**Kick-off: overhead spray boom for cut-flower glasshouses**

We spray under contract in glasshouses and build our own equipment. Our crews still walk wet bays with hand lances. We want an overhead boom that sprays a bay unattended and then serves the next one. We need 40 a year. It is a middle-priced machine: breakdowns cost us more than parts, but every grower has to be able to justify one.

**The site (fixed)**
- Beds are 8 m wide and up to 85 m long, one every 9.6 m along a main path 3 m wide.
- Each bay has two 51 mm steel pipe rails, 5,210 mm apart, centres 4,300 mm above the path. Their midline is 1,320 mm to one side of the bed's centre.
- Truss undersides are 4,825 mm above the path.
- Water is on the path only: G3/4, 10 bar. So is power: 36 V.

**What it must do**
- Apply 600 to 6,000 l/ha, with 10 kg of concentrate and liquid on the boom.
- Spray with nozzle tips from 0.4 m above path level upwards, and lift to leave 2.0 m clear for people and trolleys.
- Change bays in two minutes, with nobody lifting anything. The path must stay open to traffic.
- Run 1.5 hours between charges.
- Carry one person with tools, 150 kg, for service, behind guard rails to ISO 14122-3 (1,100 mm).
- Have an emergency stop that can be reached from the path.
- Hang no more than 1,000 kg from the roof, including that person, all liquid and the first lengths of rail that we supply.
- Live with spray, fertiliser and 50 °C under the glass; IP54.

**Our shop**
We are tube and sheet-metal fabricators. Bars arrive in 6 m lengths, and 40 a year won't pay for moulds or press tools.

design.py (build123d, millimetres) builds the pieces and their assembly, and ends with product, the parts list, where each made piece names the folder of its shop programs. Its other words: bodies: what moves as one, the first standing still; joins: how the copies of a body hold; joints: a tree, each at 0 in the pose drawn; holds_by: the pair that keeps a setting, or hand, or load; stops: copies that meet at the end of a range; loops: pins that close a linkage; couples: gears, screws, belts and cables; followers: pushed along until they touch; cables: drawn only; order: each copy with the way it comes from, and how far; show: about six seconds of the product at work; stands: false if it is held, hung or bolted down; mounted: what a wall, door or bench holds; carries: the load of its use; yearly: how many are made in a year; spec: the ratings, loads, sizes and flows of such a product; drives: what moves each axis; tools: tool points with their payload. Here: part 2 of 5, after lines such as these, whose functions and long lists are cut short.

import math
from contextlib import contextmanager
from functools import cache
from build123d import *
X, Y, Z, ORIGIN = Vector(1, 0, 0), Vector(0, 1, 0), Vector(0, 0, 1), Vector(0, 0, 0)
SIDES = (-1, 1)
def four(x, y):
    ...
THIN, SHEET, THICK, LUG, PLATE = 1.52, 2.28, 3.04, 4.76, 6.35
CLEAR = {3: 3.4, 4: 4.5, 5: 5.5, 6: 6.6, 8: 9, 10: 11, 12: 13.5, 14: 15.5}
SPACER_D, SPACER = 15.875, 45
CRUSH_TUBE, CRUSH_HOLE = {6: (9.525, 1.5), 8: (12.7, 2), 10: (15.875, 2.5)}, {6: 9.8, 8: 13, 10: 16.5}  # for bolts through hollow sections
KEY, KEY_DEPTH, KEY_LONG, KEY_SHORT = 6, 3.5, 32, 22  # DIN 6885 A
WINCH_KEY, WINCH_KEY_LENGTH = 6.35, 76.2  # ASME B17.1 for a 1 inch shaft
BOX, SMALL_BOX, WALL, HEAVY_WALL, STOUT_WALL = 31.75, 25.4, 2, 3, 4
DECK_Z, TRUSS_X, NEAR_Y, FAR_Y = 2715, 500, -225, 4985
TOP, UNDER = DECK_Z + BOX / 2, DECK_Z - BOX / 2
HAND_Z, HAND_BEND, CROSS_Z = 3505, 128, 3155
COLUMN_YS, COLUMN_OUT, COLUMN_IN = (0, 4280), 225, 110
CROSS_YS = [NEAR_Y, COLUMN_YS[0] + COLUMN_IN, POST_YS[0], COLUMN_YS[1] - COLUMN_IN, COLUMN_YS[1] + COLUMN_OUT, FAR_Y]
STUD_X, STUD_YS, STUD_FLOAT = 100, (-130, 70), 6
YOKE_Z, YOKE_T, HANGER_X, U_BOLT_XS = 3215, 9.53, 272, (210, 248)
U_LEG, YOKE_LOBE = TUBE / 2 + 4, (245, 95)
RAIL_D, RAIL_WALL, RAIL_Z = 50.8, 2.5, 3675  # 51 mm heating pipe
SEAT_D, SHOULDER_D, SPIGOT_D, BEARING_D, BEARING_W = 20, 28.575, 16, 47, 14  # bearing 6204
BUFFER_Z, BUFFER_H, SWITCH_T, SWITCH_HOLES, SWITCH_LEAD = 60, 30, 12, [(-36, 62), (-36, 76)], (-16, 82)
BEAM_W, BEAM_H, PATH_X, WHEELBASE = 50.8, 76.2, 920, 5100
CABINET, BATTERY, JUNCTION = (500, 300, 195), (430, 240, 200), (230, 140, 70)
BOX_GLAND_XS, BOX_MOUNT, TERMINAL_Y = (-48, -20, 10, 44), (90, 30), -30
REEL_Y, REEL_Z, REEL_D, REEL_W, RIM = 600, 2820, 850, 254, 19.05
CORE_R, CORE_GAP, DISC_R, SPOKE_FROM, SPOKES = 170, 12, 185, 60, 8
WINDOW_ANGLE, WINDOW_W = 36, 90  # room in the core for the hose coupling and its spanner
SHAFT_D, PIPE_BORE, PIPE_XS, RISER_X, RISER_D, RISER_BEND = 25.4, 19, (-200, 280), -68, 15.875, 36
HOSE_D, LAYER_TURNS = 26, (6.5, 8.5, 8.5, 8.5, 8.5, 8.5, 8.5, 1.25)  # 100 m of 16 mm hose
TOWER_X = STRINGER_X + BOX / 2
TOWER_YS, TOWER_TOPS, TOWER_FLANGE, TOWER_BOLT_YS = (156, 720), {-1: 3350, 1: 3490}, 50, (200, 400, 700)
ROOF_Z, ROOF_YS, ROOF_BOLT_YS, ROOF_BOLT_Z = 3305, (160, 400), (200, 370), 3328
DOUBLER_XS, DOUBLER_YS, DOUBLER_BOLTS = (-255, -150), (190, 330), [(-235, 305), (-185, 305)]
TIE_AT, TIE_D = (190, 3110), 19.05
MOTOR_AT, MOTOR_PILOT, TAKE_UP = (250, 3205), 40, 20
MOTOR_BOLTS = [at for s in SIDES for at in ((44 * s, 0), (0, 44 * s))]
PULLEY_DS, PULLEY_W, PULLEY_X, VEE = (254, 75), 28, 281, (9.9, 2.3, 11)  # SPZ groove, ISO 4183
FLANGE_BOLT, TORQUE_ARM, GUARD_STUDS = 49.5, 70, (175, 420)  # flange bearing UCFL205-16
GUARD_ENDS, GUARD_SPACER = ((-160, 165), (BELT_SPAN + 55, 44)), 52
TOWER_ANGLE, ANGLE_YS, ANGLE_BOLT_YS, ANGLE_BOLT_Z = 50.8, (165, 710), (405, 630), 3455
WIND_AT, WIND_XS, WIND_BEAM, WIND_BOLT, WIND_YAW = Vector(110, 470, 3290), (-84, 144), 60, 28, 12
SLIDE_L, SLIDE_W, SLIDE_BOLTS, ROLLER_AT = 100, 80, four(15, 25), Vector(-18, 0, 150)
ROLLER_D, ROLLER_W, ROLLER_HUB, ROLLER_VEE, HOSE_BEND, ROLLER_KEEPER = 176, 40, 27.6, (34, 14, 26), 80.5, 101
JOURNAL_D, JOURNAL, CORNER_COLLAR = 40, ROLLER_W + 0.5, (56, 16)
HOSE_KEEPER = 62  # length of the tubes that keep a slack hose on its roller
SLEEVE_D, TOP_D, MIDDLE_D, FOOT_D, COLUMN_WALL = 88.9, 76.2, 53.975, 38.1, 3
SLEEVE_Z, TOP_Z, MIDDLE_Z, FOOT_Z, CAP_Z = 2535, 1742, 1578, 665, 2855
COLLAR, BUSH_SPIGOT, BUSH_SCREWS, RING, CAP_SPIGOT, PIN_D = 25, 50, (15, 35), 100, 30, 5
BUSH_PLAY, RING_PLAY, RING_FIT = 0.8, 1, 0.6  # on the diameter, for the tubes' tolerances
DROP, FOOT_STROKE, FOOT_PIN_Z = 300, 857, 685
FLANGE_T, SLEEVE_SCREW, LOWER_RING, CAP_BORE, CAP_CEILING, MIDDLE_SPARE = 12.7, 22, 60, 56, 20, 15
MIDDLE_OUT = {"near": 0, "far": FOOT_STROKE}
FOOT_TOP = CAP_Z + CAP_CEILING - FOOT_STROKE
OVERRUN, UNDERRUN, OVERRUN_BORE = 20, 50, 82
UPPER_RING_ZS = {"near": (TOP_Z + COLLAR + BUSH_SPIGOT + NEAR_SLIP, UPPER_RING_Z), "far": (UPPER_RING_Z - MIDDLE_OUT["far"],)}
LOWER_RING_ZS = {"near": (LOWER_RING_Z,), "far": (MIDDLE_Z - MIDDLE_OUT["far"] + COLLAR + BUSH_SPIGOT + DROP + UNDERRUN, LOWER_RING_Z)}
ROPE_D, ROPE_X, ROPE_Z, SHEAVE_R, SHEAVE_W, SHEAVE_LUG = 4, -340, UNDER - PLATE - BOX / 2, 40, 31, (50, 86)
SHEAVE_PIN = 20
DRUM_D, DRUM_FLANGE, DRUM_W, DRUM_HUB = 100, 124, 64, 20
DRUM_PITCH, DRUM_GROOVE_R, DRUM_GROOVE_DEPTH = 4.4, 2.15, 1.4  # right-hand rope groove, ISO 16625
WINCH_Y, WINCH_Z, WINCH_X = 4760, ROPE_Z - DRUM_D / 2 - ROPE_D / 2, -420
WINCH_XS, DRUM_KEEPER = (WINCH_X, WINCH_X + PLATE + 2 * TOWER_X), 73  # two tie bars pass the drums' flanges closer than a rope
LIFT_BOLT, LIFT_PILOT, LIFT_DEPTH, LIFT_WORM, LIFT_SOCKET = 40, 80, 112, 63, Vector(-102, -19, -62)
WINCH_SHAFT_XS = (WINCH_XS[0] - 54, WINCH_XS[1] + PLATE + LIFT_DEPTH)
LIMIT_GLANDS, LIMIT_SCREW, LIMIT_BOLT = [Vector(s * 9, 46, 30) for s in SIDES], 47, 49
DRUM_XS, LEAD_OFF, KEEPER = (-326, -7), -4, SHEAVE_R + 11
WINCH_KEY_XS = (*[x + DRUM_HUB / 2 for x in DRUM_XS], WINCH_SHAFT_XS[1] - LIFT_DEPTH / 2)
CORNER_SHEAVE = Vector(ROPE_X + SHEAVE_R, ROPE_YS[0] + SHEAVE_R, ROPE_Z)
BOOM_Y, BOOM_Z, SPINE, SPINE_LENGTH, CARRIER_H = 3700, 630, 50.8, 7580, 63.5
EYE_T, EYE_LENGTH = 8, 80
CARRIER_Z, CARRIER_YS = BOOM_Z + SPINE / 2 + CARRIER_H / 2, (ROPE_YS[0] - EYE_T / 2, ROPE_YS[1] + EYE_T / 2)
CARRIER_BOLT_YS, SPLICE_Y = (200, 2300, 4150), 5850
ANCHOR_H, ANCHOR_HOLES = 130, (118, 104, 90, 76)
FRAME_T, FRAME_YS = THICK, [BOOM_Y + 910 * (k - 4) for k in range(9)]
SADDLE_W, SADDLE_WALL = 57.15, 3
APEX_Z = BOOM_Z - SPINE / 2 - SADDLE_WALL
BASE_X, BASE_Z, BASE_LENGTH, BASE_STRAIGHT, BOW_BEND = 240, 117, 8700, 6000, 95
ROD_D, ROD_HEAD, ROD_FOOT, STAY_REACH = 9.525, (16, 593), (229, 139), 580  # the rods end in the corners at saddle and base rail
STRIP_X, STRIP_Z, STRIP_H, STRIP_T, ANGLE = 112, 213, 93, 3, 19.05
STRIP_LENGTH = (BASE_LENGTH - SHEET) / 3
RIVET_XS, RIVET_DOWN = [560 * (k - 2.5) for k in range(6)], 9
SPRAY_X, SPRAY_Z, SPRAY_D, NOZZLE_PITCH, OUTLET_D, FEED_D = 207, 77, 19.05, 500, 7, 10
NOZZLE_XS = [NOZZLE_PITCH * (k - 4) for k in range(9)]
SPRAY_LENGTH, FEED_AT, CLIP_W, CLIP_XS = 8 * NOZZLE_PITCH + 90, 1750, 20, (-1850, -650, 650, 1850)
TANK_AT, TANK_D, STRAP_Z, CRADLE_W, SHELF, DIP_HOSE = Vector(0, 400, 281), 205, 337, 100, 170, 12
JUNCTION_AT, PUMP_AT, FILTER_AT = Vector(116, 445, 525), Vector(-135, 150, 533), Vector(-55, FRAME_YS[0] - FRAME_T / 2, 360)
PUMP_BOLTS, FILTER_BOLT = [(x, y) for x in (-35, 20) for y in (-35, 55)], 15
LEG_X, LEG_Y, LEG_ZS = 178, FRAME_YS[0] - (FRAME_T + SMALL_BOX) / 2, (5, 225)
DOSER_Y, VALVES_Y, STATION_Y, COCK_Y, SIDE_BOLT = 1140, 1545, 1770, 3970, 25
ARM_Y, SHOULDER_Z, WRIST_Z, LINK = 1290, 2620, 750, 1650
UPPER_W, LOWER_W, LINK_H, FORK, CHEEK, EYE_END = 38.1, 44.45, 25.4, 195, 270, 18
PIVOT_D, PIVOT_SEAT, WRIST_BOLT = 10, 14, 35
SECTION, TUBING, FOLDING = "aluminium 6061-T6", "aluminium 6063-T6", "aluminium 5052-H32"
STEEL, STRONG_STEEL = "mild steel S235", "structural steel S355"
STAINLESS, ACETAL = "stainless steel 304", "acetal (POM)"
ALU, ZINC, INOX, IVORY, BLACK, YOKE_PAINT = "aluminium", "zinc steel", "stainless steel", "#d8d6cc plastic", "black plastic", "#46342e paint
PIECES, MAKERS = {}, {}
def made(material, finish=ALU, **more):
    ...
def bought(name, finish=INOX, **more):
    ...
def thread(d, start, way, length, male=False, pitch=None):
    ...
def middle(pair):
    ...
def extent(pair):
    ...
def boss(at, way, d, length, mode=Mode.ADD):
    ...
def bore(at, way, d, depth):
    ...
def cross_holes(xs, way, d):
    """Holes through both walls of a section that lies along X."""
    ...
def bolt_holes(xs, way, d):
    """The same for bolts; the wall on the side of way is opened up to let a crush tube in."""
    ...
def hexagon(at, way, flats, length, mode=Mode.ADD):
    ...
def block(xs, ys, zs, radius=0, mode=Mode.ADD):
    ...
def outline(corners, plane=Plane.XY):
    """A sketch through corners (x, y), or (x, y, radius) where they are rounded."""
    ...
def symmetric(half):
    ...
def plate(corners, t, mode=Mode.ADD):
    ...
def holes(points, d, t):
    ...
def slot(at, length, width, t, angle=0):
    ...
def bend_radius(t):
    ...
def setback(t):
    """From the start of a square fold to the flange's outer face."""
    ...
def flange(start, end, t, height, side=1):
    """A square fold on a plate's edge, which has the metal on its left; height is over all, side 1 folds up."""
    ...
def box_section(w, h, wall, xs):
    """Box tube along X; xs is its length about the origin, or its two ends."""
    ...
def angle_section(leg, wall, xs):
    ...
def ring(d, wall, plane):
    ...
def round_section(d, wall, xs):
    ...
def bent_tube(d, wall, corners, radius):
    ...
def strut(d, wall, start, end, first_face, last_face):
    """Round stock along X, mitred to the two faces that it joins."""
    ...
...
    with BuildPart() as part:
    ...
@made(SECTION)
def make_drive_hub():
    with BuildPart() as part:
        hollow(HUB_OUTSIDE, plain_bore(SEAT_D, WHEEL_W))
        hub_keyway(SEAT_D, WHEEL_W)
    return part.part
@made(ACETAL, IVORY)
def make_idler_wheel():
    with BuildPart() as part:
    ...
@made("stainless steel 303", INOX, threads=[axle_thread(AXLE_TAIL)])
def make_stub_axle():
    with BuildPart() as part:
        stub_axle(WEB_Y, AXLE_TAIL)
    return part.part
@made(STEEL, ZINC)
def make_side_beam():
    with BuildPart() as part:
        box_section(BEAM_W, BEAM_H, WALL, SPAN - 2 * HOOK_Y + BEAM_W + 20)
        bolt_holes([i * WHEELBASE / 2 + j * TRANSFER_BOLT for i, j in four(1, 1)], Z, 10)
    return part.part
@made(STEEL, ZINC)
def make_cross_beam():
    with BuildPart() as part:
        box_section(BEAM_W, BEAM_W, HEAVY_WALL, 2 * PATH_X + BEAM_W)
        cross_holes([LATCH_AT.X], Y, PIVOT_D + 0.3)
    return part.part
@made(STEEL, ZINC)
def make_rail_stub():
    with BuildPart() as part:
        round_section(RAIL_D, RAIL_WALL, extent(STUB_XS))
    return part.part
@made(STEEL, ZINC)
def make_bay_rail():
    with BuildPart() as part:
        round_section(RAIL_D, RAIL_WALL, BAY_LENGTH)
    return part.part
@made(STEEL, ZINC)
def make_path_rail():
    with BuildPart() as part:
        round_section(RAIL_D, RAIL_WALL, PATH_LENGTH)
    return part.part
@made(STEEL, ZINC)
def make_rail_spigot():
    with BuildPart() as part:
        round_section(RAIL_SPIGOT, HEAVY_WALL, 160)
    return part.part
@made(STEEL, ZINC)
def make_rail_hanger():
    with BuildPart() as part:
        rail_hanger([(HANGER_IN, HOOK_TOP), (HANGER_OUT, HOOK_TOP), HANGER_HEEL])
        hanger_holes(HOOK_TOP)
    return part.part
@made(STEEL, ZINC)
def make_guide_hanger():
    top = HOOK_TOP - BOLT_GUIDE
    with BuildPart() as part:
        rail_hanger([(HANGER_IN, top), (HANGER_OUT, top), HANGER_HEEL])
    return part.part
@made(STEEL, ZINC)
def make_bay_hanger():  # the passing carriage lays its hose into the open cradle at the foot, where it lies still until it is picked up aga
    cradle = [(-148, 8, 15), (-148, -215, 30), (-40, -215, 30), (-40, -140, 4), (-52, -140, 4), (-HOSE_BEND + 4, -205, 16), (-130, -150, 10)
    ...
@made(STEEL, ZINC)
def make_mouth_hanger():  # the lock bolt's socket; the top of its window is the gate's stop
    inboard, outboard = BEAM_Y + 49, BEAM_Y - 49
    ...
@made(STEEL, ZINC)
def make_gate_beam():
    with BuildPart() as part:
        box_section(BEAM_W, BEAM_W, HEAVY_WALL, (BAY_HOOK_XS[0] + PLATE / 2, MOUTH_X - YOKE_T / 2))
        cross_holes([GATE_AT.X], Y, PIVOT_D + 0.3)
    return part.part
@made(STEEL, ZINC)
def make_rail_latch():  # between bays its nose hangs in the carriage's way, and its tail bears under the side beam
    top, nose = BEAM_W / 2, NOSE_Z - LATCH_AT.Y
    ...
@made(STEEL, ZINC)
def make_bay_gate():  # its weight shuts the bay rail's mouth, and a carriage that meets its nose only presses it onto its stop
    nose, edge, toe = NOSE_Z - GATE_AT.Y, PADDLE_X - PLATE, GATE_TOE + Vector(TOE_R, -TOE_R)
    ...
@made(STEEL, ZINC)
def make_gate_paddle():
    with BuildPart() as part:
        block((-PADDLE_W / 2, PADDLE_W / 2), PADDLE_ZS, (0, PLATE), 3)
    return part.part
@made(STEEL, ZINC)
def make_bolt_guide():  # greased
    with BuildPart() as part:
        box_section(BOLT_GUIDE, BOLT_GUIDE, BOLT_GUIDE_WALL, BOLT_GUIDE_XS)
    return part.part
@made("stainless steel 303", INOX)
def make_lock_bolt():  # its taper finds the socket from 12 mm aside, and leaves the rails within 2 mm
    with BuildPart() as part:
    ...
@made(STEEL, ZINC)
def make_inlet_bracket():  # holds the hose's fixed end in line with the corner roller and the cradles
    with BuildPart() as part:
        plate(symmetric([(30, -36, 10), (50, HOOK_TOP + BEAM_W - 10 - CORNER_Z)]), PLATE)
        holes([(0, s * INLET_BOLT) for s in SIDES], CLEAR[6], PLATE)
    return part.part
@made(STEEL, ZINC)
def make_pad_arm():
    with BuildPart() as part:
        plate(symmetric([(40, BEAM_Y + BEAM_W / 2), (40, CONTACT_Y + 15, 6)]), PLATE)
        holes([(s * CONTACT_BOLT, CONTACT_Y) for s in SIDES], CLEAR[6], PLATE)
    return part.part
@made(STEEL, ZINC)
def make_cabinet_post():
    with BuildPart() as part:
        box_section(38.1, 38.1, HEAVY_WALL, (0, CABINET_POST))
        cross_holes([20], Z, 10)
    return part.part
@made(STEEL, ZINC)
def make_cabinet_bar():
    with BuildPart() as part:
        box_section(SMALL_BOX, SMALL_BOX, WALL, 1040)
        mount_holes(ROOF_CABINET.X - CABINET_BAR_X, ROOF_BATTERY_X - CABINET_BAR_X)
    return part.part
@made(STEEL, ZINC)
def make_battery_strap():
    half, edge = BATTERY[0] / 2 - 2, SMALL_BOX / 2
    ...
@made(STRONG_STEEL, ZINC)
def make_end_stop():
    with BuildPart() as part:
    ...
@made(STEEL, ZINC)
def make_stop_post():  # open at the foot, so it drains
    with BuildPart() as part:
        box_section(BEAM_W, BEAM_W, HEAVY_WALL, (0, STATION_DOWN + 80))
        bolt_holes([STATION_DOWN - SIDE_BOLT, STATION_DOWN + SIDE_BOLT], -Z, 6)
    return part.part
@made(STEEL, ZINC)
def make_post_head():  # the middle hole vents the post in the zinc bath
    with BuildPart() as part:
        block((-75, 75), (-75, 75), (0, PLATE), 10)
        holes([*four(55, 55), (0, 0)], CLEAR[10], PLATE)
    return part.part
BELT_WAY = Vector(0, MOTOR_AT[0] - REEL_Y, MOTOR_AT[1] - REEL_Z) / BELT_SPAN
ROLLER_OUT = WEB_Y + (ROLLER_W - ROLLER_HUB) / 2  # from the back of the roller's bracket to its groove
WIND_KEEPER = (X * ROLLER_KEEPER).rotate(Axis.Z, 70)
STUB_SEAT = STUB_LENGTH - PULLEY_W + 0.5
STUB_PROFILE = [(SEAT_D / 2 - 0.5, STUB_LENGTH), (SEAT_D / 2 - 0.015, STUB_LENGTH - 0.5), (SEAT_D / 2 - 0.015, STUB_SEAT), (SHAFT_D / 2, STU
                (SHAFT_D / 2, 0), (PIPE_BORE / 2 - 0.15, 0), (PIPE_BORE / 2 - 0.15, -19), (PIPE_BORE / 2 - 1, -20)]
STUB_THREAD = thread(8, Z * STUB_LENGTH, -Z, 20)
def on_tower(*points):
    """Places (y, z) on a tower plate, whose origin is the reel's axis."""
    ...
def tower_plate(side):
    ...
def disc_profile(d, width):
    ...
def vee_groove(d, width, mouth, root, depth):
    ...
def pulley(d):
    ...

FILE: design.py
@made(FOLDING)
def make_left_tower_plate():
    with BuildPart() as part:
        tower_plate(-1)
        (y, z), lean = on_tower(MOTOR_AT)[0], math.degrees(math.atan2(BELT_WAY.Z, BELT_WAY.Y))
        slot((y, z), MOTOR_PILOT + 0.5 + TAKE_UP, MOTOR_PILOT + 0.5, THICK, lean)  # the motor slides to tension the belt
        for i, j in MOTOR_BOLTS:
            slot((y + i, z + j), CLEAR[6] + TAKE_UP, CLEAR[6], THICK, lean)
        holes([(BELT_WAY.Y * r, BELT_WAY.Z * r) for r in GUARD_STUDS], CLEAR[8], THICK)
    return part.part


@made(FOLDING)
def make_right_tower_plate():
    with BuildPart() as part:
        tower_plate(1)
        holes([(0, TORQUE_ARM)], CLEAR[8], THICK)
        holes(on_tower(*[(y, ANGLE_BOLT_Z) for y in ANGLE_BOLT_YS]), CLEAR[6], THICK)
    return part.part


@made(FOLDING)
def make_tower_roof():
    half, depth = TOWER_X - setback(THICK), extent(ROOF_YS)
    with BuildPart() as part:
        block((-half, half), (0, depth), (0, THICK))
        flange((half, 0), (half, depth), THICK, 40)
        flange((-half, depth), (-half, 0), THICK, 40)
        holes([(x, y - ROOF_YS[0]) for x, y in DOUBLER_BOLTS], CLEAR[6], THICK)
        for y in ROOF_BOLT_YS:
            bore((-TOWER_X, y - ROOF_YS[0], ROOF_BOLT_Z - ROOF_Z), X, CLEAR[6], 2 * TOWER_X)
    return part.part


@made(FOLDING)
def make_roof_doubler():
    (left, right), (front, back) = DOUBLER_XS, DOUBLER_YS
    with BuildPart() as part:
        plate([(left, front, 5), (middle(DOUBLER_XS), front, 5), (right, back, 5), (left, back, 5)], THICK)
        holes(DOUBLER_BOLTS, CLEAR[6], THICK)
    return part.part


TIE_THREADS = [thread(8, X * s * TOWER_X, X * -s, 20) for s in SIDES]


@made(SECTION, threads=TIE_THREADS)
def make_tie_bar():
    with BuildPart() as part:
        round_section(TIE_D, 0, 2 * TOWER_X)
        for hole in TIE_THREADS:
            tapped(hole)
    return part.part


@made(SECTION)
def make_tower_angle():  # stiffens the right plate's top edge
    with BuildPart() as part:
        angle_section(TOWER_ANGLE, HEAVY_WALL, (0, extent(ANGLE_YS)))
        for y in ANGLE_BOLT_YS:
            bore((ANGLE_YS[1] - y, 0, TOWER_TOPS[1] - ANGLE_BOLT_Z), Y, CLEAR[6], HEAVY_WALL)
    return part.part


@made(FOLDING)
def make_roller_bracket():
    foot = SLIDE_W / 2 - ROLLER_AT.Z
    low, top = foot + setback(PLATE), WIND_KEEPER.Y + 16
    with BuildPart() as part:
        plate([(-45, low), (55, low), (55, top, 15), (15, top, 15), (-45, 10, 20)], PLATE)
        flange((-45, low), (55, low), PLATE, 105)
        holes([(0, 0)], SPIGOT_D + 0.3, PLATE)
        holes([WIND_KEEPER], CLEAR[8], PLATE)
        for at in [Vector(bolt).rotate(Axis.Z, -WIND_YAW) for bolt in SLIDE_BOLTS]:
            bore((at.Y, foot, at.X - ROLLER_AT.X + ROLLER_OUT), Y, CLEAR[6], PLATE)
    return part.part


CORNER_LENGTH = CORNER_COLLAR[1] + JOURNAL
CORNER_PROFILES = ([(JOURNAL_D / 2 - 0.5, CORNER_LENGTH), (JOURNAL_D / 2, CORNER_LENGTH - 0.5), (JOURNAL_D / 2, CORNER_COLLAR[1]), *disc_profile(*CORNER_COLLAR)],
                   plain_bore(32, CORNER_LENGTH))
CORNER_THREAD = thread(6, (0, CORNER_COLLAR[0] / 2, CORNER_COLLAR[1] / 2), -Y, 12)


@made("stainless steel 303", INOX, threads=[CORNER_THREAD])
def make_corner_axle():  # a sleeve on the hanger
    with BuildPart() as part:
        hollow(*CORNER_PROFILES)
        bore(CORNER_THREAD["from"], -Y, CORNER_THREAD["d"], CORNER_COLLAR[0] / 2)
    return part.part


ROLLER_BORE = [(20, ROLLER_W), (20, ROLLER_HUB), *plain_bore(SEAT_D + 0.2, ROLLER_HUB)]
CORNER_BORE = plain_bore(JOURNAL_D + 0.3, ROLLER_W)


@made(ACETAL, IVORY)
def make_hose_roller():
    with BuildPart() as part:
        hollow(disc_profile(ROLLER_D, ROLLER_W), ROLLER_BORE)
        vee_groove(ROLLER_D, ROLLER_W, *ROLLER_VEE)
    return part.part


@made(ACETAL, IVORY)
def make_corner_roller():
    with BuildPart() as part:
        hollow(disc_profile(ROLLER_D, ROLLER_W), CORNER_BORE)
        vee_groove(ROLLER_D, ROLLER_W, *ROLLER_VEE)
    return part.part


FIRST_LAYER = CORE_R + HOSE_D / 2 + 1
RISER_PATH = [(10, 0), (CORE_R - 22, 0), (CORE_R - 22, 60)]
SWIVEL_THREAD = dict(d=20.955, pitch=1.814)  # G1/2, ISO 228
PIPE_THREAD = thread(start=X * PIPE_XS[1], way=-X, length=18, **SWIVEL_THREAD)


@made(STAINLESS, INOX, threads=[PIPE_THREAD])
def make_reel_pipe():
    with BuildPart() as part:
        round_section(SHAFT_D, (SHAFT_D - PIPE_BORE) / 2, PIPE_XS)
        bore(X * RISER_X, Z, 16, SHAFT_D)
        bore(PIPE_THREAD["from"], -X, PIPE_THREAD["d"], PIPE_XS[1] - PIPE_THREAD["to"][0])
    return part.part


@made(STAINLESS, INOX, threads=[STUB_THREAD])
def make_reel_stub():
    with BuildPart() as part:
        spindle(STUB_PROFILE)
        tapped(STUB_THREAD)
        key_seat((SEAT_D / 2 - KEY_DEPTH, 0, STUB_SEAT + PULLEY_W / 2), Z, X, KEY_SHORT)
    return part.part


@made(STAINLESS, INOX)
def make_reel_riser():
    with BuildPart() as part:
        bent_tube(RISER_D, 1.5, RISER_PATH, RISER_BEND)
    return part.part


@made(STAINLESS, INOX)
def make_reel_disc():
    with BuildPart() as part:
        with BuildSketch():
            Circle(DISC_R)
            Circle(SHAFT_D / 2 + 0.1, mode=Mode.SUBTRACT)
            with PolarLocations(125, SPOKES, 180 / SPOKES):
                Circle(28, mode=Mode.SUBTRACT)
        extrude(amount=THICK)
    return part.part


@made(STAINLESS, INOX)
def make_reel_core():  # the hose leaves through a window at its open seam
    with BuildPart() as part:
        with BuildSketch(Plane.XZ) as section, Locations((CORE_R - THIN / 2, 0)):
            Rectangle(THIN, REEL_W)
        revolve(section.sketch, Axis.Z, 360 - CORE_GAP)
        with BuildSketch(Plane.XZ) as window, Locations((CORE_R, RISER_X)):
            Rectangle(4 * THIN, WINDOW_W)
        revolve(window.sketch, Axis.Z, WINDOW_ANGLE, mode=Mode.SUBTRACT)
    return part.part


@made(STAINLESS, INOX)
def make_reel_spoke():
    with BuildPart() as part:
        box_section(RIM, RIM, 1.2, (SPOKE_FROM, REEL_D / 2 - RIM - 0.15))
    return part.part


@made(STAINLESS, INOX)
def make_reel_rim():
    with BuildPart() as part:
        with BuildSketch(Plane.XZ) as section, Locations(((REEL_D - RIM) / 2, 0)):
            Rectangle(RIM, RIM)
            Rectangle(RIM - 3, RIM - 3, mode=Mode.SUBTRACT)
        revolve(section.sketch, Axis.Z)
    return part.part


@made(SECTION)
def make_reel_pulley():
    with BuildPart() as part:
        pulley(PULLEY_DS[0])
    return part.part


@made(SECTION)
def make_motor_pulley():
    with BuildPart() as part:
        pulley(PULLEY_DS[1])
    return part.part


@made(FOLDING)
def make_belt_guard():
    (tail, wide), (nose, narrow) = GUARD_ENDS
    corners = [Vector(tail, -wide), Vector(nose, -narrow), Vector(nose, narrow), Vector(tail, wide)]
    relief = {tail: 8, nose: 3}  # room for the punch
    edges = [(a + (b - a).normalized() * relief[a.X], b - (b - a).normalized() * relief[b.X]) for a, b in zip(corners, corners[1:] + corners[:1])]
    with BuildPart() as part:
        plate([(end.X, end.Y) for edge in edges for end in edge], THIN)
        for start, end in edges:
            flange(start, end, THIN, GUARD_SPACER - 1)
        holes([(r, 0) for r in GUARD_STUDS], CLEAR[8], THIN)
    return part.part


@made(FOLDING)
def make_guard_back():  # closes the guard where it overhangs the tower
    tail, wide = GUARD_ENDS[0]
    nose, bolt = GUARD_STUDS[1] + 20, Vector(0, TOWER_BOLT_YS[-1] - REEL_Y, DECK_Z - REEL_Z)
    with BuildPart() as part:
        plate([(tail - 4, -wide - 4, 6), (nose, -70, 6), (nose, 70, 6), (tail - 4, wide + 4, 6)], THIN)
        holes([(0, 0)], 2 * FLANGE_BOLT + 32, THIN)
        holes([(bolt.dot(BELT_WAY), bolt.dot(X.cross(BELT_WAY)))], 16, THIN)
        holes([(r, 0) for r in GUARD_STUDS], CLEAR[8], THIN)
    return part.part


@made(SECTION)
def make_guard_spacer():
    with BuildPart() as part:
        round_section(SPACER_D, 3.5, (0, GUARD_SPACER))
    return part.part


# ---------------------------------------------------------------- columns and winch
SLEEVE_LENGTH, TOP_LENGTH = CAP_Z - SLEEVE_Z - 2 * COLLAR, CAP_Z - TOP_Z - COLLAR
MIDDLE_LENGTH = CAP_Z + CAP_CEILING - MIDDLE_SPARE - MIDDLE_Z - COLLAR
WIPER_GROOVE = (59, 10, 4.15)  # diameter, place, width
CAP_R = (TOP_D - BUSH_PLAY) / 2 - COLUMN_WALL
CAP_PROFILE = [(18, 37), (30, 31), (40, 20), (46, 6), (46, 0), (CAP_R, 0), (CAP_R, 1 - CAP_SPIGOT), (CAP_R - 1, -CAP_SPIGOT)]
DRUM_LENGTH, DRUM_CHEEK = DRUM_W + DRUM_HUB, 6
DRUM_CREST, DRUM_RUN_OUT_D, DRUM_RUN_OUT = DRUM_D + 2 * DRUM_GROOVE_DEPTH, DRUM_D - 0.4, 1.5 * DRUM_PITCH
DRUM_RUN_OUT_ZS = (DRUM_CHEEK, DRUM_W - DRUM_CHEEK - DRUM_RUN_OUT)
DRUM_GROOVE_START, DRUM_TURNS = DRUM_CHEEK + DRUM_PITCH, 10
DRUM_PROFILE = [(24, DRUM_LENGTH), (25, DRUM_LENGTH - 1), (25, DRUM_W), *disc_profile(DRUM_FLANGE, DRUM_W)]
DRUM_THREAD = thread(6, (-25, 0, DRUM_W + DRUM_HUB / 2), X, 25 - SHAFT_D / 2)
ROPE_HOLE = (-DRUM_D / 2 - 4, 0)


def wall_threads(d, size, *xs):
    return [thread(size, (x, 0, s * d / 2), Z * -s, COLUMN_WALL) for x in xs for s in SIDES]


def bush_profiles(outer_d, inner_d):
    """Outside and inside of the guide bush between two tubes: a collar, and a spigot in the outer tube."""
    spigot, collar, length = (outer_d - BUSH_PLAY) / 2 - COLUMN_WALL, math.ceil(outer_d / 2 + 1.5), COLLAR + BUSH_SPIGOT
    return [(spigot - 0.5, length), (spigot, length - 0.5), (spigot, COLLAR), (collar, COLLAR), (collar, 1), (collar - 1, 0)], plain_bore(round(inner_d + BUSH_PLAY, 1), length)


def bush_threads(outer_d, inner_d, size, *places):
    """The set screws' threads run on from the tube's wall through the bush."""
    outside, inside = (profile[1][0] for profile in bush_profiles(outer_d, inner_d))
    return [thread(size, (0, s * outside, COLLAR + z), Y * -s, outside - inside) for z in places for s in SIDES]


def ring_profiles(outer_d, inner_d, length=RING):
    return disc_profile(round(outer_d - 2 * COLUMN_WALL - RING_PLAY, 1), length), plain_bore(round(inner_d + RING_FIT, 1), length)


def pinned_sleeve(profiles, d, *zs):
    hollow(*profiles)
    for z in zs:
        bore((0, -60, z), Y, d, 120)


def middle_tube(end):
    round_section(MIDDLE_D, COLUMN_WALL, (0, MIDDLE_LENGTH))
    cross_holes(BUSH_SCREWS, Z, 6)
    cross_holes([z + MIDDLE_OUT[end] + RING / 2 - MIDDLE_Z - COLLAR for z in UPPER_RING_ZS[end]], Z, PIN_D)


def foot_tube(end):
    round_section(FOOT_D, COLUMN_WALL, (0, FOOT_TOP - FOOT_Z))
    cross_holes([FOOT_PIN_Z - FOOT_Z], Y, PIVOT_D + 0.2)
    cross_holes([z + LOWER_RING / 2 - FOOT_Z for z in LOWER_RING_ZS[end]], Z, PIN_D)


SLEEVE_OUTSIDE, SLEEVE_BORE = bush_profiles(SLEEVE_D, TOP_D)
SLEEVE_INSIDE = [*SLEEVE_BORE[:2], (SLEEVE_BORE[1][0], OVERRUN), (OVERRUN_BORE / 2, OVERRUN), (OVERRUN_BORE / 2, 1), (OVERRUN_BORE / 2 + 1, 0)]


@made(SECTION, threads=wall_threads(SLEEVE_D, 4, SLEEVE_SCREW, SLEEVE_LENGTH - SLEEVE_SCREW))
def make_sleeve():
    with BuildPart() as part:
        round_section(SLEEVE_D, COLUMN_WALL, (0, SLEEVE_LENGTH))
        cross_holes([SLEEVE_SCREW, SLEEVE_LENGTH - SLEEVE_SCREW], Z, 4)
    return part.part


@made(FOLDING)
def make_sleeve_flange():  # slotted; it is tightened with the boom raised, which sets the columns to the carrier's spacing
    (front, back), out = STUD_YS, STUD_X + 32
    with BuildPart() as part:
        plate(symmetric([(0, front + 30, 90), (out, front - 44, 14), (STUD_X - 20, -20, 90), (out, back + 34, 14), (0, back, 90)]), FLANGE_T)
        holes([(0, 0)], SLEEVE_D + 0.2, FLANGE_T)
        for at in [(s * STUD_X, y) for s in SIDES for y in STUD_YS]:
            slot(at, CLEAR[8] + 2 * STUD_FLOAT, CLEAR[8], FLANGE_T, 90)
    return part.part


@made(TUBING, threads=wall_threads(TOP_D, 6, *BUSH_SCREWS))
def make_top_tube():
    with BuildPart() as part:
        round_section(TOP_D, COLUMN_WALL, (0, TOP_LENGTH))
        cross_holes(BUSH_SCREWS, Z, 6)
        cross_holes([TOP_LENGTH - CAP_SPIGOT / 2], Z, PIN_D)
    return part.part


@made(TUBING, threads=wall_threads(MIDDLE_D, 6, *BUSH_SCREWS))
def make_middle_tube():
    with BuildPart() as part:
        middle_tube("near")
    return part.part


@made(TUBING, threads=wall_threads(MIDDLE_D, 6, *BUSH_SCREWS))
def make_far_middle_tube():
    with BuildPart() as part:
        middle_tube("far")
    return part.part


@made(TUBING)
def make_foot_tube():
    with BuildPart() as part:
        foot_tube("near")
    return part.part


@made(TUBING)
def make_far_foot_tube():
    with BuildPart() as part:
        foot_tube("far")
    return part.part


@made(ACETAL, IVORY, threads=bush_threads(SLEEVE_D, TOP_D, 4, SLEEVE_SCREW))
def make_sleeve_bush():
    with BuildPart() as part:
        pinned_sleeve((SLEEVE_OUTSIDE, SLEEVE_INSIDE), 4, COLLAR + SLEEVE_SCREW)
    return part.part


@made(ACETAL, IVORY, threads=bush_threads(TOP_D, MIDDLE_D, 6, *BUSH_SCREWS))
def make_upper_bush():
    with BuildPart() as part:
        pinned_sleeve(bush_profiles(TOP_D, MIDDLE_D), 6, *[COLLAR + z for z in BUSH_SCREWS])
        bore(Z * WIPER_GROOVE[1], Z, WIPER_GROOVE[0], WIPER_GROOVE[2])
    return part.part


@made(ACETAL, IVORY, threads=bush_threads(MIDDLE_D, FOOT_D, 6, *BUSH_SCREWS))
def make_lower_bush():
    with BuildPart() as part:
        pinned_sleeve(bush_profiles(MIDDLE_D, FOOT_D), 6, *[COLLAR + z for z in BUSH_SCREWS])
    return part.part


@made(ACETAL, IVORY)
def make_upper_stop_ring():
    with BuildPart() as part:
        pinned_sleeve(ring_profiles(TOP_D, MIDDLE_D), PIN_D, RING / 2)
    return part.part


@made(ACETAL, IVORY)
def make_lower_stop_ring():
    with BuildPart() as part:
        pinned_sleeve(ring_profiles(MIDDLE_D, FOOT_D, LOWER_RING), PIN_D, LOWER_RING / 2)
    return part.part


@made(ACETAL, IVORY)
def make_column_cap():
    with BuildPart() as part:
        spindle(CAP_PROFILE)
        spindle([(CAP_BORE / 2, CAP_CEILING), (CAP_BORE / 2, 1 - CAP_SPIGOT), (CAP_BORE / 2 + 1, -CAP_SPIGOT)], Mode.SUBTRACT)
        bore((0, -60, -CAP_SPIGOT / 2), Y, PIN_D, 120)
    return part.part


def sheave_holes():
    holes([(0, 0)], CLEAR[10], PLATE)
    holes([(0, KEEPER)], CLEAR[6], PLATE)


@made(FOLDING)
def make_sheave_lug():  # one on each side of a sheave, lapped on a box section
    half, length = SHEAVE_LUG[0] / 2, SHEAVE_LUG[1]
    with BuildPart() as part:
        plate(symmetric([(half, -half, half - 1), (half, length)]), PLATE)
        sheave_holes()
    return part.part


@made(FOLDING)
def make_corner_strap():
    half = SHEAVE_LUG[0] / 2
    with BuildPart() as part:
        block((-half, half), (CORNER_SHEAVE.Y - CROSS_YS[1] - BOX / 2, CORNER_SHEAVE.Y - NEAR_Y + BOX / 2), (0, PLATE), 3)
        sheave_holes()
    return part.part


@made(SECTION)
def make_sheave_bridge():
    with BuildPart() as part:
        box_section(BOX, BOX, STOUT_WALL, 2 * STUD_X - BOX)
    return part.part


@made(SECTION)
def make_sheave_arm():
    with BuildPart() as part:
        box_section(BOX, BOX, STOUT_WALL, SHEAVE_LUG[0])
    return part.part


SHEAVE_PIN_PROFILES = disc_profile(SHEAVE_PIN, BOX), plain_bore(10.5, BOX)


@made("stainless steel 303", INOX)
def make_sheave_sleeve():  # the bolt clamps it between the lugs, and the sheave turns on it
    with BuildPart() as part:
        hollow(*SHEAVE_PIN_PROFILES)
    return part.part


SHEAVE_D, SHEAVE_GROOVE, SHEAVE_BORE = 2 * SHEAVE_R + 10, 5, plain_bore(SHEAVE_PIN + 0.2, SHEAVE_W)


@made(ACETAL, IVORY)
def make_sheave():
    with BuildPart() as part:
        hollow(disc_profile(SHEAVE_D, SHEAVE_W), SHEAVE_BORE)
        with BuildSketch(Plane.XZ) as groove, Locations((SHEAVE_R - ROPE_D / 2 + 10, SHEAVE_W / 2)):
            SlotOverall(20, SHEAVE_GROOVE)
        revolve(groove.sketch, Axis.Z, mode=Mode.SUBTRACT)
    return part.part


def winch_plate():
    front, back, top, low = CROSS_YS[4] + BOX / 2 - WINCH_Y, FAR_Y - BOX / 2 - WINCH_Y, TOP - WINCH_Z, UNDER - WINCH_Z
    plate([(front, top), (front, low), (-70, -75, 25), (70, -75, 25), (back, low), (back, top)], PLATE)
    holes([(s * DRUM_KEEPER, 0) for s in SIDES], CLEAR[8], PLATE)


@made(FOLDING)
def make_winch_bearing_plate():
    with BuildPart() as part:
        winch_plate()
        holes([(0, 0)], 40, PLATE)
        holes([(0, s * FLANGE_BOLT) for s in SIDES], CLEAR[14], PLATE)
        holes([(s * LIMIT_BOLT, 0) for s in SIDES], CLEAR[6], PLATE)
    return part.part


@made(FOLDING)
def make_winch_motor_plate():
    with BuildPart() as part:
        winch_plate()
        gear_face(0, 0, LIFT_PILOT, LIFT_BOLT)
    return part.part


@made(STAINLESS, INOX)
def make_winch_shaft():
    with BuildPart() as part:
        round_section(SHAFT_D, 0, WINCH_SHAFT_XS)
        for x in WINCH_KEY_XS:
            key_seat((x, 0, SHAFT_D / 2 - KEY_DEPTH), X, Z, WINCH_KEY_LENGTH, WINCH_KEY)
    return part.part


@made(SECTION, threads=[DRUM_THREAD])
def make_rope_drum():
    with BuildPart() as groove_turn:
        with BuildLine() as path:
            Helix(DRUM_PITCH, DRUM_PITCH, DRUM_D / 2 + DRUM_GROOVE_R)
        with BuildSketch(Plane.XZ), Locations((DRUM_D / 2 + DRUM_GROOVE_R, 0)):
            Circle(DRUM_GROOVE_R)
        sweep(path=path.wire(), is_frenet=True)
    with BuildPart() as part:
        hollow(DRUM_PROFILE, plain_bore(SHAFT_D, DRUM_LENGTH))
        extrude(ring(DRUM_CREST + 40, 20, Plane.XY.offset(DRUM_CHEEK)), DRUM_W - 2 * DRUM_CHEEK, mode=Mode.SUBTRACT)
        for z in DRUM_RUN_OUT_ZS:
            extrude(ring(DRUM_RUN_OUT_D + 40, 20, Plane.XY.offset(z)), DRUM_RUN_OUT, mode=Mode.SUBTRACT)
        for k in range(DRUM_TURNS):
            with Locations(Z * (DRUM_GROOVE_START + k * DRUM_PITCH)):
                add(groove_turn.part, mode=Mode.SUBTRACT)
        hub_keyway(SHAFT_D, DRUM_LENGTH, WINCH_KEY)
        bore(DRUM_THREAD["from"], X, DRUM_THREAD["d"], 25)
        holes([ROPE_HOLE], ROPE_D + 0.5, DRUM_CHEEK)  # the rope's swaged end lies behind this hole
    return part.part


# ---------------------------------------------------------------- hose arm
@made(SECTION)
def make_arm_post():
    with BuildPart() as part:
        box_section(BOX, BOX, HEAVY_WALL, (-EYE_END, UNDER - BOX - SHOULDER_Z))
        cross_holes([0], Z, PIVOT_SEAT)
    return part.part


@made(SECTION)
def make_upper_link():
    with BuildPart() as part:
        box_section(LINK_H, UPPER_W, WALL, (-EYE_END, LINK - FORK))
        cross_holes([0], Z, PIVOT_SEAT)
    return part.part


@made(SECTION)
def make_lower_link():
    with BuildPart() as part:
        box_section(LINK_H, LOWER_W, WALL, (-EYE_END, LINK - FORK))
        cross_holes([0], Z, PIVOT_SEAT)
    return part.part


@made(FOLDING)
def make_link_cheek():
    with BuildPart() as part:
        plate([(-EYE_END, -11, 10), (CHEEK, -11, 4), (CHEEK, 11, 4), (-EYE_END, 11, 10)], LUG)
        holes([(0, 0)], PIVOT_D + 0.3, LUG)
    return part.part


@made(FOLDING)
def make_wrist_lug():
    low = CARRIER_Z - WRIST_Z
    with BuildPart() as part:
        plate(symmetric([(WRIST_BOLT + 16, low - 16, 6), (WRIST_BOLT + 16, low + 30, 10), (14, 18, 12)]), LUG)
        holes([(0, 0)], PIVOT_D + 0.3, LUG)
        holes([(s * WRIST_BOLT, low) for s in SIDES], CLEAR[8], LUG)
    return part.part


PIVOT_BUSH = [(PIVOT_SEAT / 2 - 0.4, 13), (PIVOT_SEAT / 2 + 0.03, 12), (PIVOT_SEAT / 2 + 0.03, 3), (10, 3), (10, 0)], [(PIVOT_D / 2 + 0.1, 13), (PIVOT_D / 2 + 0.1, 0)]


@made(ACETAL, IVORY)
def make_pivot_bush():
    with BuildPart() as part:
        hollow(*PIVOT_BUSH)
    return part.part


# ---------------------------------------------------------------- boom
BOW_PATH = symmetric([(-BASE_X, 0), (-BASE_X, (BASE_LENGTH - BASE_STRAIGHT) / 2)])
SIDE_MOUNTS = {DOSER_Y: -1, VALVES_Y: -1, STATION_Y: 1, COCK_Y: 1}


def rod_ends(side, head_y, foot_y):
    inward = math.copysign(FRAME_T / 2, foot_y - head_y)
    return Vector(side * ROD_HEAD[0], head_y + inward, ROD_HEAD[1]), Vector(side * ROD_FOOT[0], foot_y - inward, ROD_FOOT[1])


def stay_ends(side, end):
    y = BOOM_Y + end * (FRAME_YS[-1] - BOOM_Y + FRAME_T / 2)
    return Vector(side * ROD_HEAD[0], y, ROD_HEAD[1]), Vector(side * BASE_X, y + end * STAY_REACH, BASE_Z + BOX / 2)


@made(SECTION)
def make_top_chord():
    with BuildPart() as part:
        box_section(SPINE, SPINE, HEAVY_WALL, (BOOM_Y - SPINE_LENGTH / 2, SPLICE_Y))
        bolt_holes([y for y in FRAME_YS if y < SPLICE_Y], Y, 8)
        bolt_holes(CARRIER_BOLT_YS, Z, 8)
        for y, side in SIDE_MOUNTS.items():
            bolt_holes([y - SIDE_BOLT, y + SIDE_BOLT], Y * -side, 6)
    return part.part


@made(SECTION)
def make_chord_extension():  # butt welded on, as bars are 6 m long
    with BuildPart() as part:
        box_section(SPINE, SPINE, HEAVY_WALL, (SPLICE_Y, BOOM_Y + SPINE_LENGTH / 2))
        bolt_holes([y for y in FRAME_YS if y > SPLICE_Y], Y, 8)
    return part.part


@made(SECTION)
def make_carrier():
    with BuildPart() as part:
        box_section(SPINE, CARRIER_H, HEAVY_WALL, CARRIER_YS)
        bolt_holes(CARRIER_BOLT_YS, -Z, 8)
        bolt_holes([ARM_Y + s * WRIST_BOLT for s in SIDES], Y, 8)
        for y in COLUMN_YS:
            bore(X * y, Z, 39, CARRIER_H)
            bore((y, -SPINE, FOOT_PIN_Z - CARRIER_Z), Y, PIVOT_D + 0.2, 2 * SPINE)
    return part.part


@made(FOLDING)
def make_rope_anchor():
    with BuildPart() as part:
        plate(symmetric([(SPINE / 2, 0), (SPINE / 2, ANCHOR_H, 3)]), LUG)
        holes([(0, h) for h in ANCHOR_HOLES], CLEAR[6], LUG)  # the choice of hole levels the boom
    return part.part


@made(FOLDING)
def make_boom_frame():  # its origin is level with the base rails
    head, foot = Vector(SADDLE_W / 2, APEX_Z - BASE_Z), Vector(BASE_X + 3, 15)
    shelf, sill = STRIP_Z - BASE_Z, -4
    with BuildPart() as part:
        plate(symmetric([(BASE_X - 12, -26, 4), (BASE_X - 4, -12), (foot.X, foot.Y), (head.X, head.Y)]), FRAME_T)
        plate(symmetric([(STRIP_X, sill, 4), (STRIP_X, shelf), (158, shelf, 14), (0, head.Y - 38, 6)]), FRAME_T, Mode.SUBTRACT)
        holes([(-BASE_X, 0), (BASE_X, 0)], BOX, FRAME_T)
        low, high = foot + (head - foot) * 0.03, foot + (head - foot) * 0.97
        flange((low.X, low.Y), (high.X, high.Y), FRAME_T, 18, -1)
        flange((-high.X, high.Y), (-low.X, low.Y), FRAME_T, 18, -1)
        for s in SIDES:
            slot((s * 168, 33), 56, 26, FRAME_T)
    return part.part


@made(SECTION)
def make_frame_saddle():
    half = SADDLE_W / 2
    with BuildPart() as part:
        extrude(outline(symmetric([(half, 0), (half, SPINE), (half - SADDLE_WALL, SPINE), (half - SADDLE_WALL, SADDLE_WALL)]), Plane.YZ), 20, both=True)
        bore((0, -half, BOOM_Z - APEX_Z), Y, CLEAR[8], SADDLE_W)
    return part.part


@made(TUBING)
def make_base_rail():
    with BuildPart() as part:
        round_section(BOX, WALL, BASE_STRAIGHT)
    return part.part


@made(TUBING)
def make_end_bow():
    with BuildPart() as part:
        bent_tube(BOX, WALL, BOW_PATH, BOW_BEND)
    return part.part


@made(SECTION)
def make_boom_diagonal():
    with BuildPart() as part:
        strut(ROD_D, 0, *rod_ends(1, FRAME_YS[1], FRAME_YS[0]), Y, Y)
    return part.part


@made(SECTION)
def make_left_stay():
    with BuildPart() as part:
        strut(ROD_D, 0, *stay_ends(-1, -1), Y, Z)
    return part.part

@made(SECTION)
def make_right_stay():
    with BuildPart() as part:
        strut(ROD_D, 0, *stay_ends(1, -1), Y, Z)
    return part.part


@made(FOLDING)
def make_end_lug():
    with BuildPart() as part:
        plate([(-20, 0), (32, 0), (32, 104, 17), (-4, 104, 17), (-4, 55, 20)], SHEET)
        slot((16, 76), 36, 8, SHEET, 90)
    return part.part


@made(TUBING)
def make_strip_angle():
    with BuildPart() as part:
        angle_section(ANGLE, WALL, (-STRIP_LENGTH / 2, STRIP_LENGTH / 2))
        for x in RIVET_XS:
            bore((x, 0, WALL + RIVET_DOWN), Y, 4.2, WALL)
    return part.part


@made("PP", "#6f8080 plastic")
def make_drift_strip():
    half = STRIP_LENGTH / 2 - 2
    with BuildPart() as part:
        plate(symmetric([(half - 32, -STRIP_H), (half, 32 - STRIP_H), (half, 0)]), STRIP_T)
        holes([(RIVET_XS[2], -RIVET_DOWN)], 4.3, STRIP_T)
        for x in RIVET_XS[:2] + RIVET_XS[3:]:
            slot((x, -RIVET_DOWN), 18, 4.3, STRIP_T)  # the strip grows more than its angle in the sun
    return part.part


@made(STAINLESS, INOX)
def make_spray_pipe():
    with BuildPart() as part:
        round_section(SPRAY_D, 1.2, SPRAY_LENGTH)
        for x in NOZZLE_XS:
            bore(X * x, -Z, OUTLET_D, SPRAY_D)
        bore(X * FEED_AT, Z, FEED_D, SPRAY_D)
    return part.part


@made(FOLDING)
def make_tank_cradle():
    half, low, high = CRADLE_W / 2, bend_radius(THICK), BOOM_Z - SPINE / 2 - TANK_AT.Z - setback(THICK)
    with BuildPart() as part:
        block((-half, half), (low, high), (0, THICK))
        flange((-half, low), (half, low), THICK, SHELF)
        flange((half, high), (-half, high), THICK, 45)
    return part.part


@made(FOLDING)
def make_cradle_rib():  # behind the cradle and under its shelf, notched for the strap
    top, strap = BOOM_Z - SPINE / 2 - TANK_AT.Z, STRAP_Z - TANK_AT.Z
    with BuildPart() as part:
        plate([(0, top), (0, -THICK), (10 - SHELF, -THICK), (10 - SHELF, -12, 3), (35, -38, 20), (90, top)], THICK)
        block((-4, 4), (strap - 4, strap + 20), (0, THICK), 3, Mode.SUBTRACT)
    return part.part


@made(SECTION)
def make_boom_leg():
    with BuildPart() as part:
        box_section(SMALL_BOX, SMALL_BOX, WALL, LEG_ZS)
    return part.part


@made(FOLDING)
def make_box_bracket():
    half, high = JUNCTION[0] / 2 - 5, BOOM_Z - SPINE / 2 - JUNCTION_AT.Z - setback(THICK)
    with BuildPart() as part:
        plate([(-half, -50, 8), (half, -50, 8), (half, high - 20, 8), (0, high - 20, 6), (0, high), (-half, high)], THICK)
        flange((0, high), (-half, high), THICK, JUNCTION_AT.X + 15, -1)
        holes(four(*BOX_MOUNT), CLEAR[6], THICK)
    return part.part


@made(FOLDING)
def make_pump_bracket():
    low, reach = bend_radius(LUG), -PUMP_AT.X - SPINE / 2
    with BuildPart() as part:
        plate([(-55, low), (75, low), (75, BOOM_Z + 18 - PUMP_AT.Z, 8), (-55, BOOM_Z + 18 - PUMP_AT.Z, 8)], LUG)
        flange((-55, low), (75, low), LUG, reach + 50, -1)
        for x, y in PUMP_BOLTS:
            bore((y, 0, LUG - reach + x), -Y, CLEAR[6], LUG)
    return part.part


@made(FOLDING)
def make_filter_bracket():
    with BuildPart() as part:
        plate([(-82, -22, 3), (45, -4, 3), (45, 22, 3), (-72, 6, 3)], SHEET)
        holes([(s * FILTER_BOLT, 0) for s in SIDES], CLEAR[6], SHEET)
    return part.part


# ---------------------------------------------------------------- keepers and crush tubes
@made(STAINLESS, INOX)
def make_rope_keeper():
    with BuildPart() as part:
        round_section(*CRUSH_TUBE[6], (0, BOX))
    return part.part


@made(STAINLESS, INOX)
def make_hose_keeper():
    with BuildPart() as part:
        round_section(*CRUSH_TUBE[8], (0, HOSE_KEEPER))
    return part.part


@made(STAINLESS, INOX)
def make_deck_crush_tube():
    with BuildPart() as part:
        round_section(*CRUSH_TUBE[6], (0, 2 * BOX - WALL))
    return part.part


@made(STAINLESS, INOX)
def make_cabinet_crush_tube():
    with BuildPart() as part:
        round_section(*CRUSH_TUBE[6], (0, SMALL_BOX - WALL))
    return part.part


@made(STAINLESS, INOX)
def make_valve_crush_tube():
    with BuildPart() as part:
        round_section(*CRUSH_TUBE[6], (0, SPINE - HEAVY_WALL))
    return part.part


@made(STAINLESS, INOX)
def make_stringer_crush_tube():
    with BuildPart() as part:
        round_section(*CRUSH_TUBE[8], (0, BOX - HEAVY_WALL))
    return part.part


@made(STAINLESS, INOX)
def make_chord_crush_tube():
    with BuildPart() as part:
        round_section(*CRUSH_TUBE[8], (0, SPINE - HEAVY_WALL))
    return part.part


@made(STAINLESS, INOX)
def make_carrier_crush_tube():
    with BuildPart() as part:
        round_section(*CRUSH_TUBE[8], (0, CARRIER_H - HEAVY_WALL))
    return part.part


@made(STAINLESS, INOX)
def make_beam_crush_tube():
    with BuildPart() as part:
        round_section(*CRUSH_TUBE[10], (0, BEAM_H - WALL))
    return part.part


# ---------------------------------------------------------------- standard parts
# Screws in tapped holes go in with medium threadlocker, pipe threads with sealant
CAP_HEADS = {3: (5.5, 2.5), 4: (7, 3), 5: (8.5, 4), 6: (10, 5), 8: (13, 6), 10: (16, 8), 12: (18, 10)}
NUTS = {4: (7, 3.2, 5), 6: (10, 5.2, 7), 8: (13, 6.8, 9.2), 10: (16, 8.4, 11.4), 12: (18, 10.8, 14.4), 14: (21, 12.8, 17)}
END_WASHER, WASHER, BEARING_WASHER = 3, 1.6, 2.5


@cache
def cap_screw(d, length):
    with BuildPart() as part:
        boss(ORIGIN, Z, CAP_HEADS[d][0], d)
        boss(ORIGIN, -Z, d, length)
        hexagon(Z * d, -Z, CAP_HEADS[d][1], 0.55 * d, Mode.SUBTRACT)
    return part.part


@cache
def lock_nut(d):
    flats, body, high = NUTS[d]
    with BuildPart() as part:
        hexagon(ORIGIN, Z, flats, body)
        boss(ORIGIN, Z, 0.9 * flats, high)
        bore(ORIGIN, Z, d, high)
    return part.part


def screw(d, length):
    name = f"Screw M{d}x{length}"
    PIECES[name], MAKERS[name] = {"bought": f"ISO4762 M{d}x{length}", "finish": INOX}, lambda: cap_screw(d, length)
    return name


def nut(d):
    name = f"Nut M{d}"
    PIECES[name], MAKERS[name] = {"bought": f"ISO10511 M{d}", "finish": INOX}, lambda: lock_nut(d)
    return name


def washer(outside, inside, t):
    extrude(ring(outside, (outside - inside) / 2, Plane.XY), t)


def parallel_key(length, key=KEY):
    with BuildSketch() as plan:
        SlotOverall(length - 0.2, key)
    extrude(plan.sketch, key)


def set_screw(length):
    spindle([(3, 0), (3, 0.6 - length), (2.4, -length)])
    hexagon(ORIGIN, -Z, 3, 2.3, Mode.SUBTRACT)


def clevis_pin(grip):
    r = PIVOT_D / 2
    spindle([(8, 3), (8, 0), (r, 0), (r, -grip), (4, -grip), (4, -grip - 1.05), (r, -grip - 1.05), (r, -grip - 3), (r - 1, -grip - 4)])


PIN_GRIPS = {"Shoulder pin": 48, "Elbow pin": 54.5, "Long pin": 61, "Foot pin": 51.5, "Bolt pin": 32.5}


@bought("self-locking set screw M4 x 5 with nylon patch", threads=[thread(4, ORIGIN, -Z, 5, True)])
def make_bush_screw():
    with BuildPart() as part:
        spindle([(2, 0), (2, -4.6), (1.6, -5)])
        hexagon(ORIGIN, -Z, 2, 2.5, Mode.SUBTRACT)
    return part.part


@bought("ISO4026 M6x8")
def make_set_screw():
    with BuildPart() as part:
        set_screw(8)
    return part.part


@bought("ISO4026 M6x6")
def make_short_set_screw():
    with BuildPart() as part:
        set_screw(6)
    return part.part


@bought("ISO4017 M14x45")
def make_bearing_bolt():
    with BuildPart() as part:
        hexagon(ORIGIN, Z, 21, 8.8)
        boss(ORIGIN, -Z, 14, 45)
    return part.part


@bought("RIVET 4x5", ALU)
def make_rivet():
    with BuildPart() as part:
        spindle([(2, 2), (3.5, 0), (2, 0), (2, -5), (3.2, -5), (2, -7)])
    return part.part


@bought("ISO7089 M6")
def make_washer():
    with BuildPart() as part:
        washer(12, 6.4, WASHER)
    return part.part


@bought("ISO7089 M8")
def make_flange_washer():
    with BuildPart() as part:
        washer(16, 8.4, WASHER)
    return part.part


@bought("ISO7089 M14")
def make_bearing_washer():
    with BuildPart() as part:
        washer(28, 15, BEARING_WASHER)
    return part.part


@bought("shaft end washer 8.4 x 28 x 3", grams=13)
def make_end_washer():
    with BuildPart() as part:
        washer(28, 8.4, END_WASHER)
    return part.part


@bought("parallel key DIN 6885 A 6x6x32", grams=9)
def make_long_key():
    with BuildPart() as part:
        parallel_key(KEY_LONG)
    return part.part


@bought("parallel key DIN 6885 A 6x6x22", grams=6)
def make_short_key():
    with BuildPart() as part:
        parallel_key(KEY_SHORT)
    return part.part


@bought("round-ended square key ASME B17.1, 6.35 x 6.35 x 76", grams=24)
def make_winch_key():
    with BuildPart() as part:
        parallel_key(WINCH_KEY_LENGTH, WINCH_KEY)
    return part.part


@bought("spring pin ISO 8752 5x8", grams=1)
def make_spring_pin():
    with BuildPart() as part:
        washer(PIN_D, 3, 8)
    return part.part


@bought("circlip DIN 471 20x1.2", grams=2)
def make_shaft_circlip():
    with BuildPart() as part:
        washer(26, SHAFT_GROOVE[0], 1.2)
        block((0, 15), (-1, 1), (0, 2), mode=Mode.SUBTRACT)
    return part.part


@bought("circlip DIN 472 47x1.75", grams=6)
def make_bore_circlip():
    with BuildPart() as part:
        washer(BORE_GROOVE[0], 41, 1.75)
        block((0, 30), (-6, 6), (0, 2), mode=Mode.SUBTRACT)
    return part.part


WHEEL_BEARING = "BEARING 6204-2RS C3"  # sealed against the spray; the tight acetal seat takes up the extra clearance


@bought(WHEEL_BEARING)
def make_bearing_inner_ring():
    with BuildPart() as part:
        washer(28.6, SEAT_D, BEARING_W)
    return part.part


@bought(WHEEL_BEARING)
def make_bearing_outer_ring():
    with BuildPart() as part:
        washer(BEARING_D, 28.8, BEARING_W)
        bore(ORIGIN, Z, 40, 0.3)
        bore(Z * BEARING_W, -Z, 40, 0.3)
    return part.part


@bought("DIN6799 8", flexible=True)
def make_pin_clip():
    with BuildPart() as part:
        washer(16, 8, 1)
        block((0, 10), (-3.4, 3.4), (0, 1), mode=Mode.SUBTRACT)
    return part.part


@bought("grooved clevis pin 10 x 52", grams=36)
def make_shoulder_pin():
    with BuildPart() as part:
        clevis_pin(PIN_GRIPS["Shoulder pin"])
    return part.part


@bought("grooved clevis pin 10 x 58.5", grams=40)
def make_elbow_pin():
    with BuildPart() as part:
        clevis_pin(PIN_GRIPS["Elbow pin"])
    return part.part


@bought("grooved clevis pin 10 x 65", grams=44)
def make_long_pin():
    with BuildPart() as part:
        clevis_pin(PIN_GRIPS["Long pin"])
    return part.part


@bought("grooved clevis pin 10 x 55.5", grams=38)
def make_foot_pin():
    with BuildPart() as part:
        clevis_pin(PIN_GRIPS["Foot pin"])
    return part.part


@bought("grooved clevis pin 10 x 36.5", grams=27)
def make_bolt_pin():
    with BuildPart() as part:
        clevis_pin(PIN_GRIPS["Bolt pin"])
    return part.part


@bought("ORING 53x3", "black rubber", material="rubber NBR")
def make_wiper_ring():
    with BuildPart() as part:
        Torus(28, 1.5)
    return part.part


U_BOLT_TOP = YOKE_Z + YOKE_T + 12 - CROSS_Z


@bought("U-bolt M8 for 29 mm tube", grams=85, threads=[thread(8, (s * U_LEG, U_BOLT_TOP, 0), -Y, 30, True) for s in SIDES])
def make_u_bolt():
    with BuildPart() as part:
        revolve(ring(8, 0, Plane(origin=X * U_LEG, z_dir=Y)), Axis(ORIGIN, -Z), 180)
        for s in SIDES:
            boss(X * s * U_LEG, Y, 8, U_BOLT_TOP)
    return part.part


@bought("eye bolt DIN 580 M12", grams=180, threads=[thread(12, ORIGIN, -Z, 26, True)])
def make_eye_bolt():
    with BuildPart() as part:
        spindle([(12, 9), (15, 5), (15, 0), (6, 0), (6, -26)])
        with Locations(Location(Z * 27, (90, 0, 0))):
            Torus(21, 5.5)
    return part.part


@bought("weld-in tube end M12 for 51 x 2.5 tube", ZINC, material=STEEL, grams=360, threads=[thread(12, ORIGIN, -Z, 30)])
def make_rail_insert():
    with BuildPart() as part:
        boss(ORIGIN, -Z, RAIL_D - 2 * RAIL_WALL, 30)
        bore(ORIGIN, -Z, 12, 30)
    return part.part


@bought("rubber buffer 50 x 30 with M10 stud", "black rubber", grams=110, threads=[thread(10, ORIGIN, -Z, 25, True)])
def make_buffer():
    with BuildPart() as part:
        spindle([(23, BUFFER_H), (25, 0), (5, 0), (5, -25)])
    return part.part


@bought("lobed knob 32 with M8 insert", BLACK, grams=20, threads=[thread(8, ORIGIN, Z, 16)])
def make_knob():
    with BuildPart() as part:
        spindle([(16, 26, 5), (16, 11, 3), (9, 9), (9, 0)])
        with BuildSketch(), PolarLocations(19, 6):
            Circle(5)
        extrude(amount=26, mode=Mode.SUBTRACT)
        bore(ORIGIN, Z, 8, 16)
    return part.part


@bought("swaged eye terminal for 4 mm wire rope", "#3a3a3a paint", grams=35)
def make_rope_eye():  # it lies flat on the anchor, so it fits every hole
    with BuildPart() as part:
        boss(Y * -EYE_T / 2, Y, 17, EYE_T)
        spindle([(3, EYE_LENGTH), (3.75, EYE_LENGTH - 4), (3.75, 0)])
        bore(Y * -EYE_T / 2, Y, 6.5, EYE_T)
    return part.part


def tube_plug(size, wall):
    block((-size / 2, size / 2), (-size / 2, size / 2), (0, 5), 2)
    block((wall - size / 2, size / 2 - wall), (wall - size / 2, size / 2 - wall), (-12, 0), 1)


@bought("ribbed plug for 25 mm square tube", BLACK, material="LDPE", grams=5)
def make_leg_plug():
    with BuildPart() as part:
        tube_plug(SMALL_BOX, WALL)
    return part.part


@bought("ribbed plug for 32 mm square tube", BLACK, material="LDPE", grams=7)
def make_small_plug():
    with BuildPart() as part:
        tube_plug(BOX, HEAVY_WALL)
    return part.part


@bought("ribbed plug for 51 mm square tube", BLACK, material="LDPE", grams=18)
def make_large_plug():
    with BuildPart() as part:
        tube_plug(SPINE, HEAVY_WALL)
    return part.part


# ---------------------------------------------------------------- bought drives
TRAVEL_MOTOR = "worm gear motor 24 V 250 W 1400 rpm, 15:1, with spring brake and encoder, IP65"
FAR_MOTOR = f"left-hand {TRAVEL_MOTOR}"
LIFT_MOTOR = "hollow-shaft worm gear motor size 63, 120 N m, 1 inch bore, 24 V 370 W 1400 rpm, 75:1, with spring brake and encoder, IP65"
REEL_MOTOR = "in-line gear motor 24 V 250 W 1400 rpm, 15:1, with spring brake and encoder, IP65"
LEVEL_WIND = "lead screw linear unit size 60, stroke 228, 300 N, with 24 V 30 W servo motor, driver and RS-485, IP65"
ACTUATOR = "self-locking linear actuator 24 V 50 W, 750 N, stroke 100, with end switches, IP66"
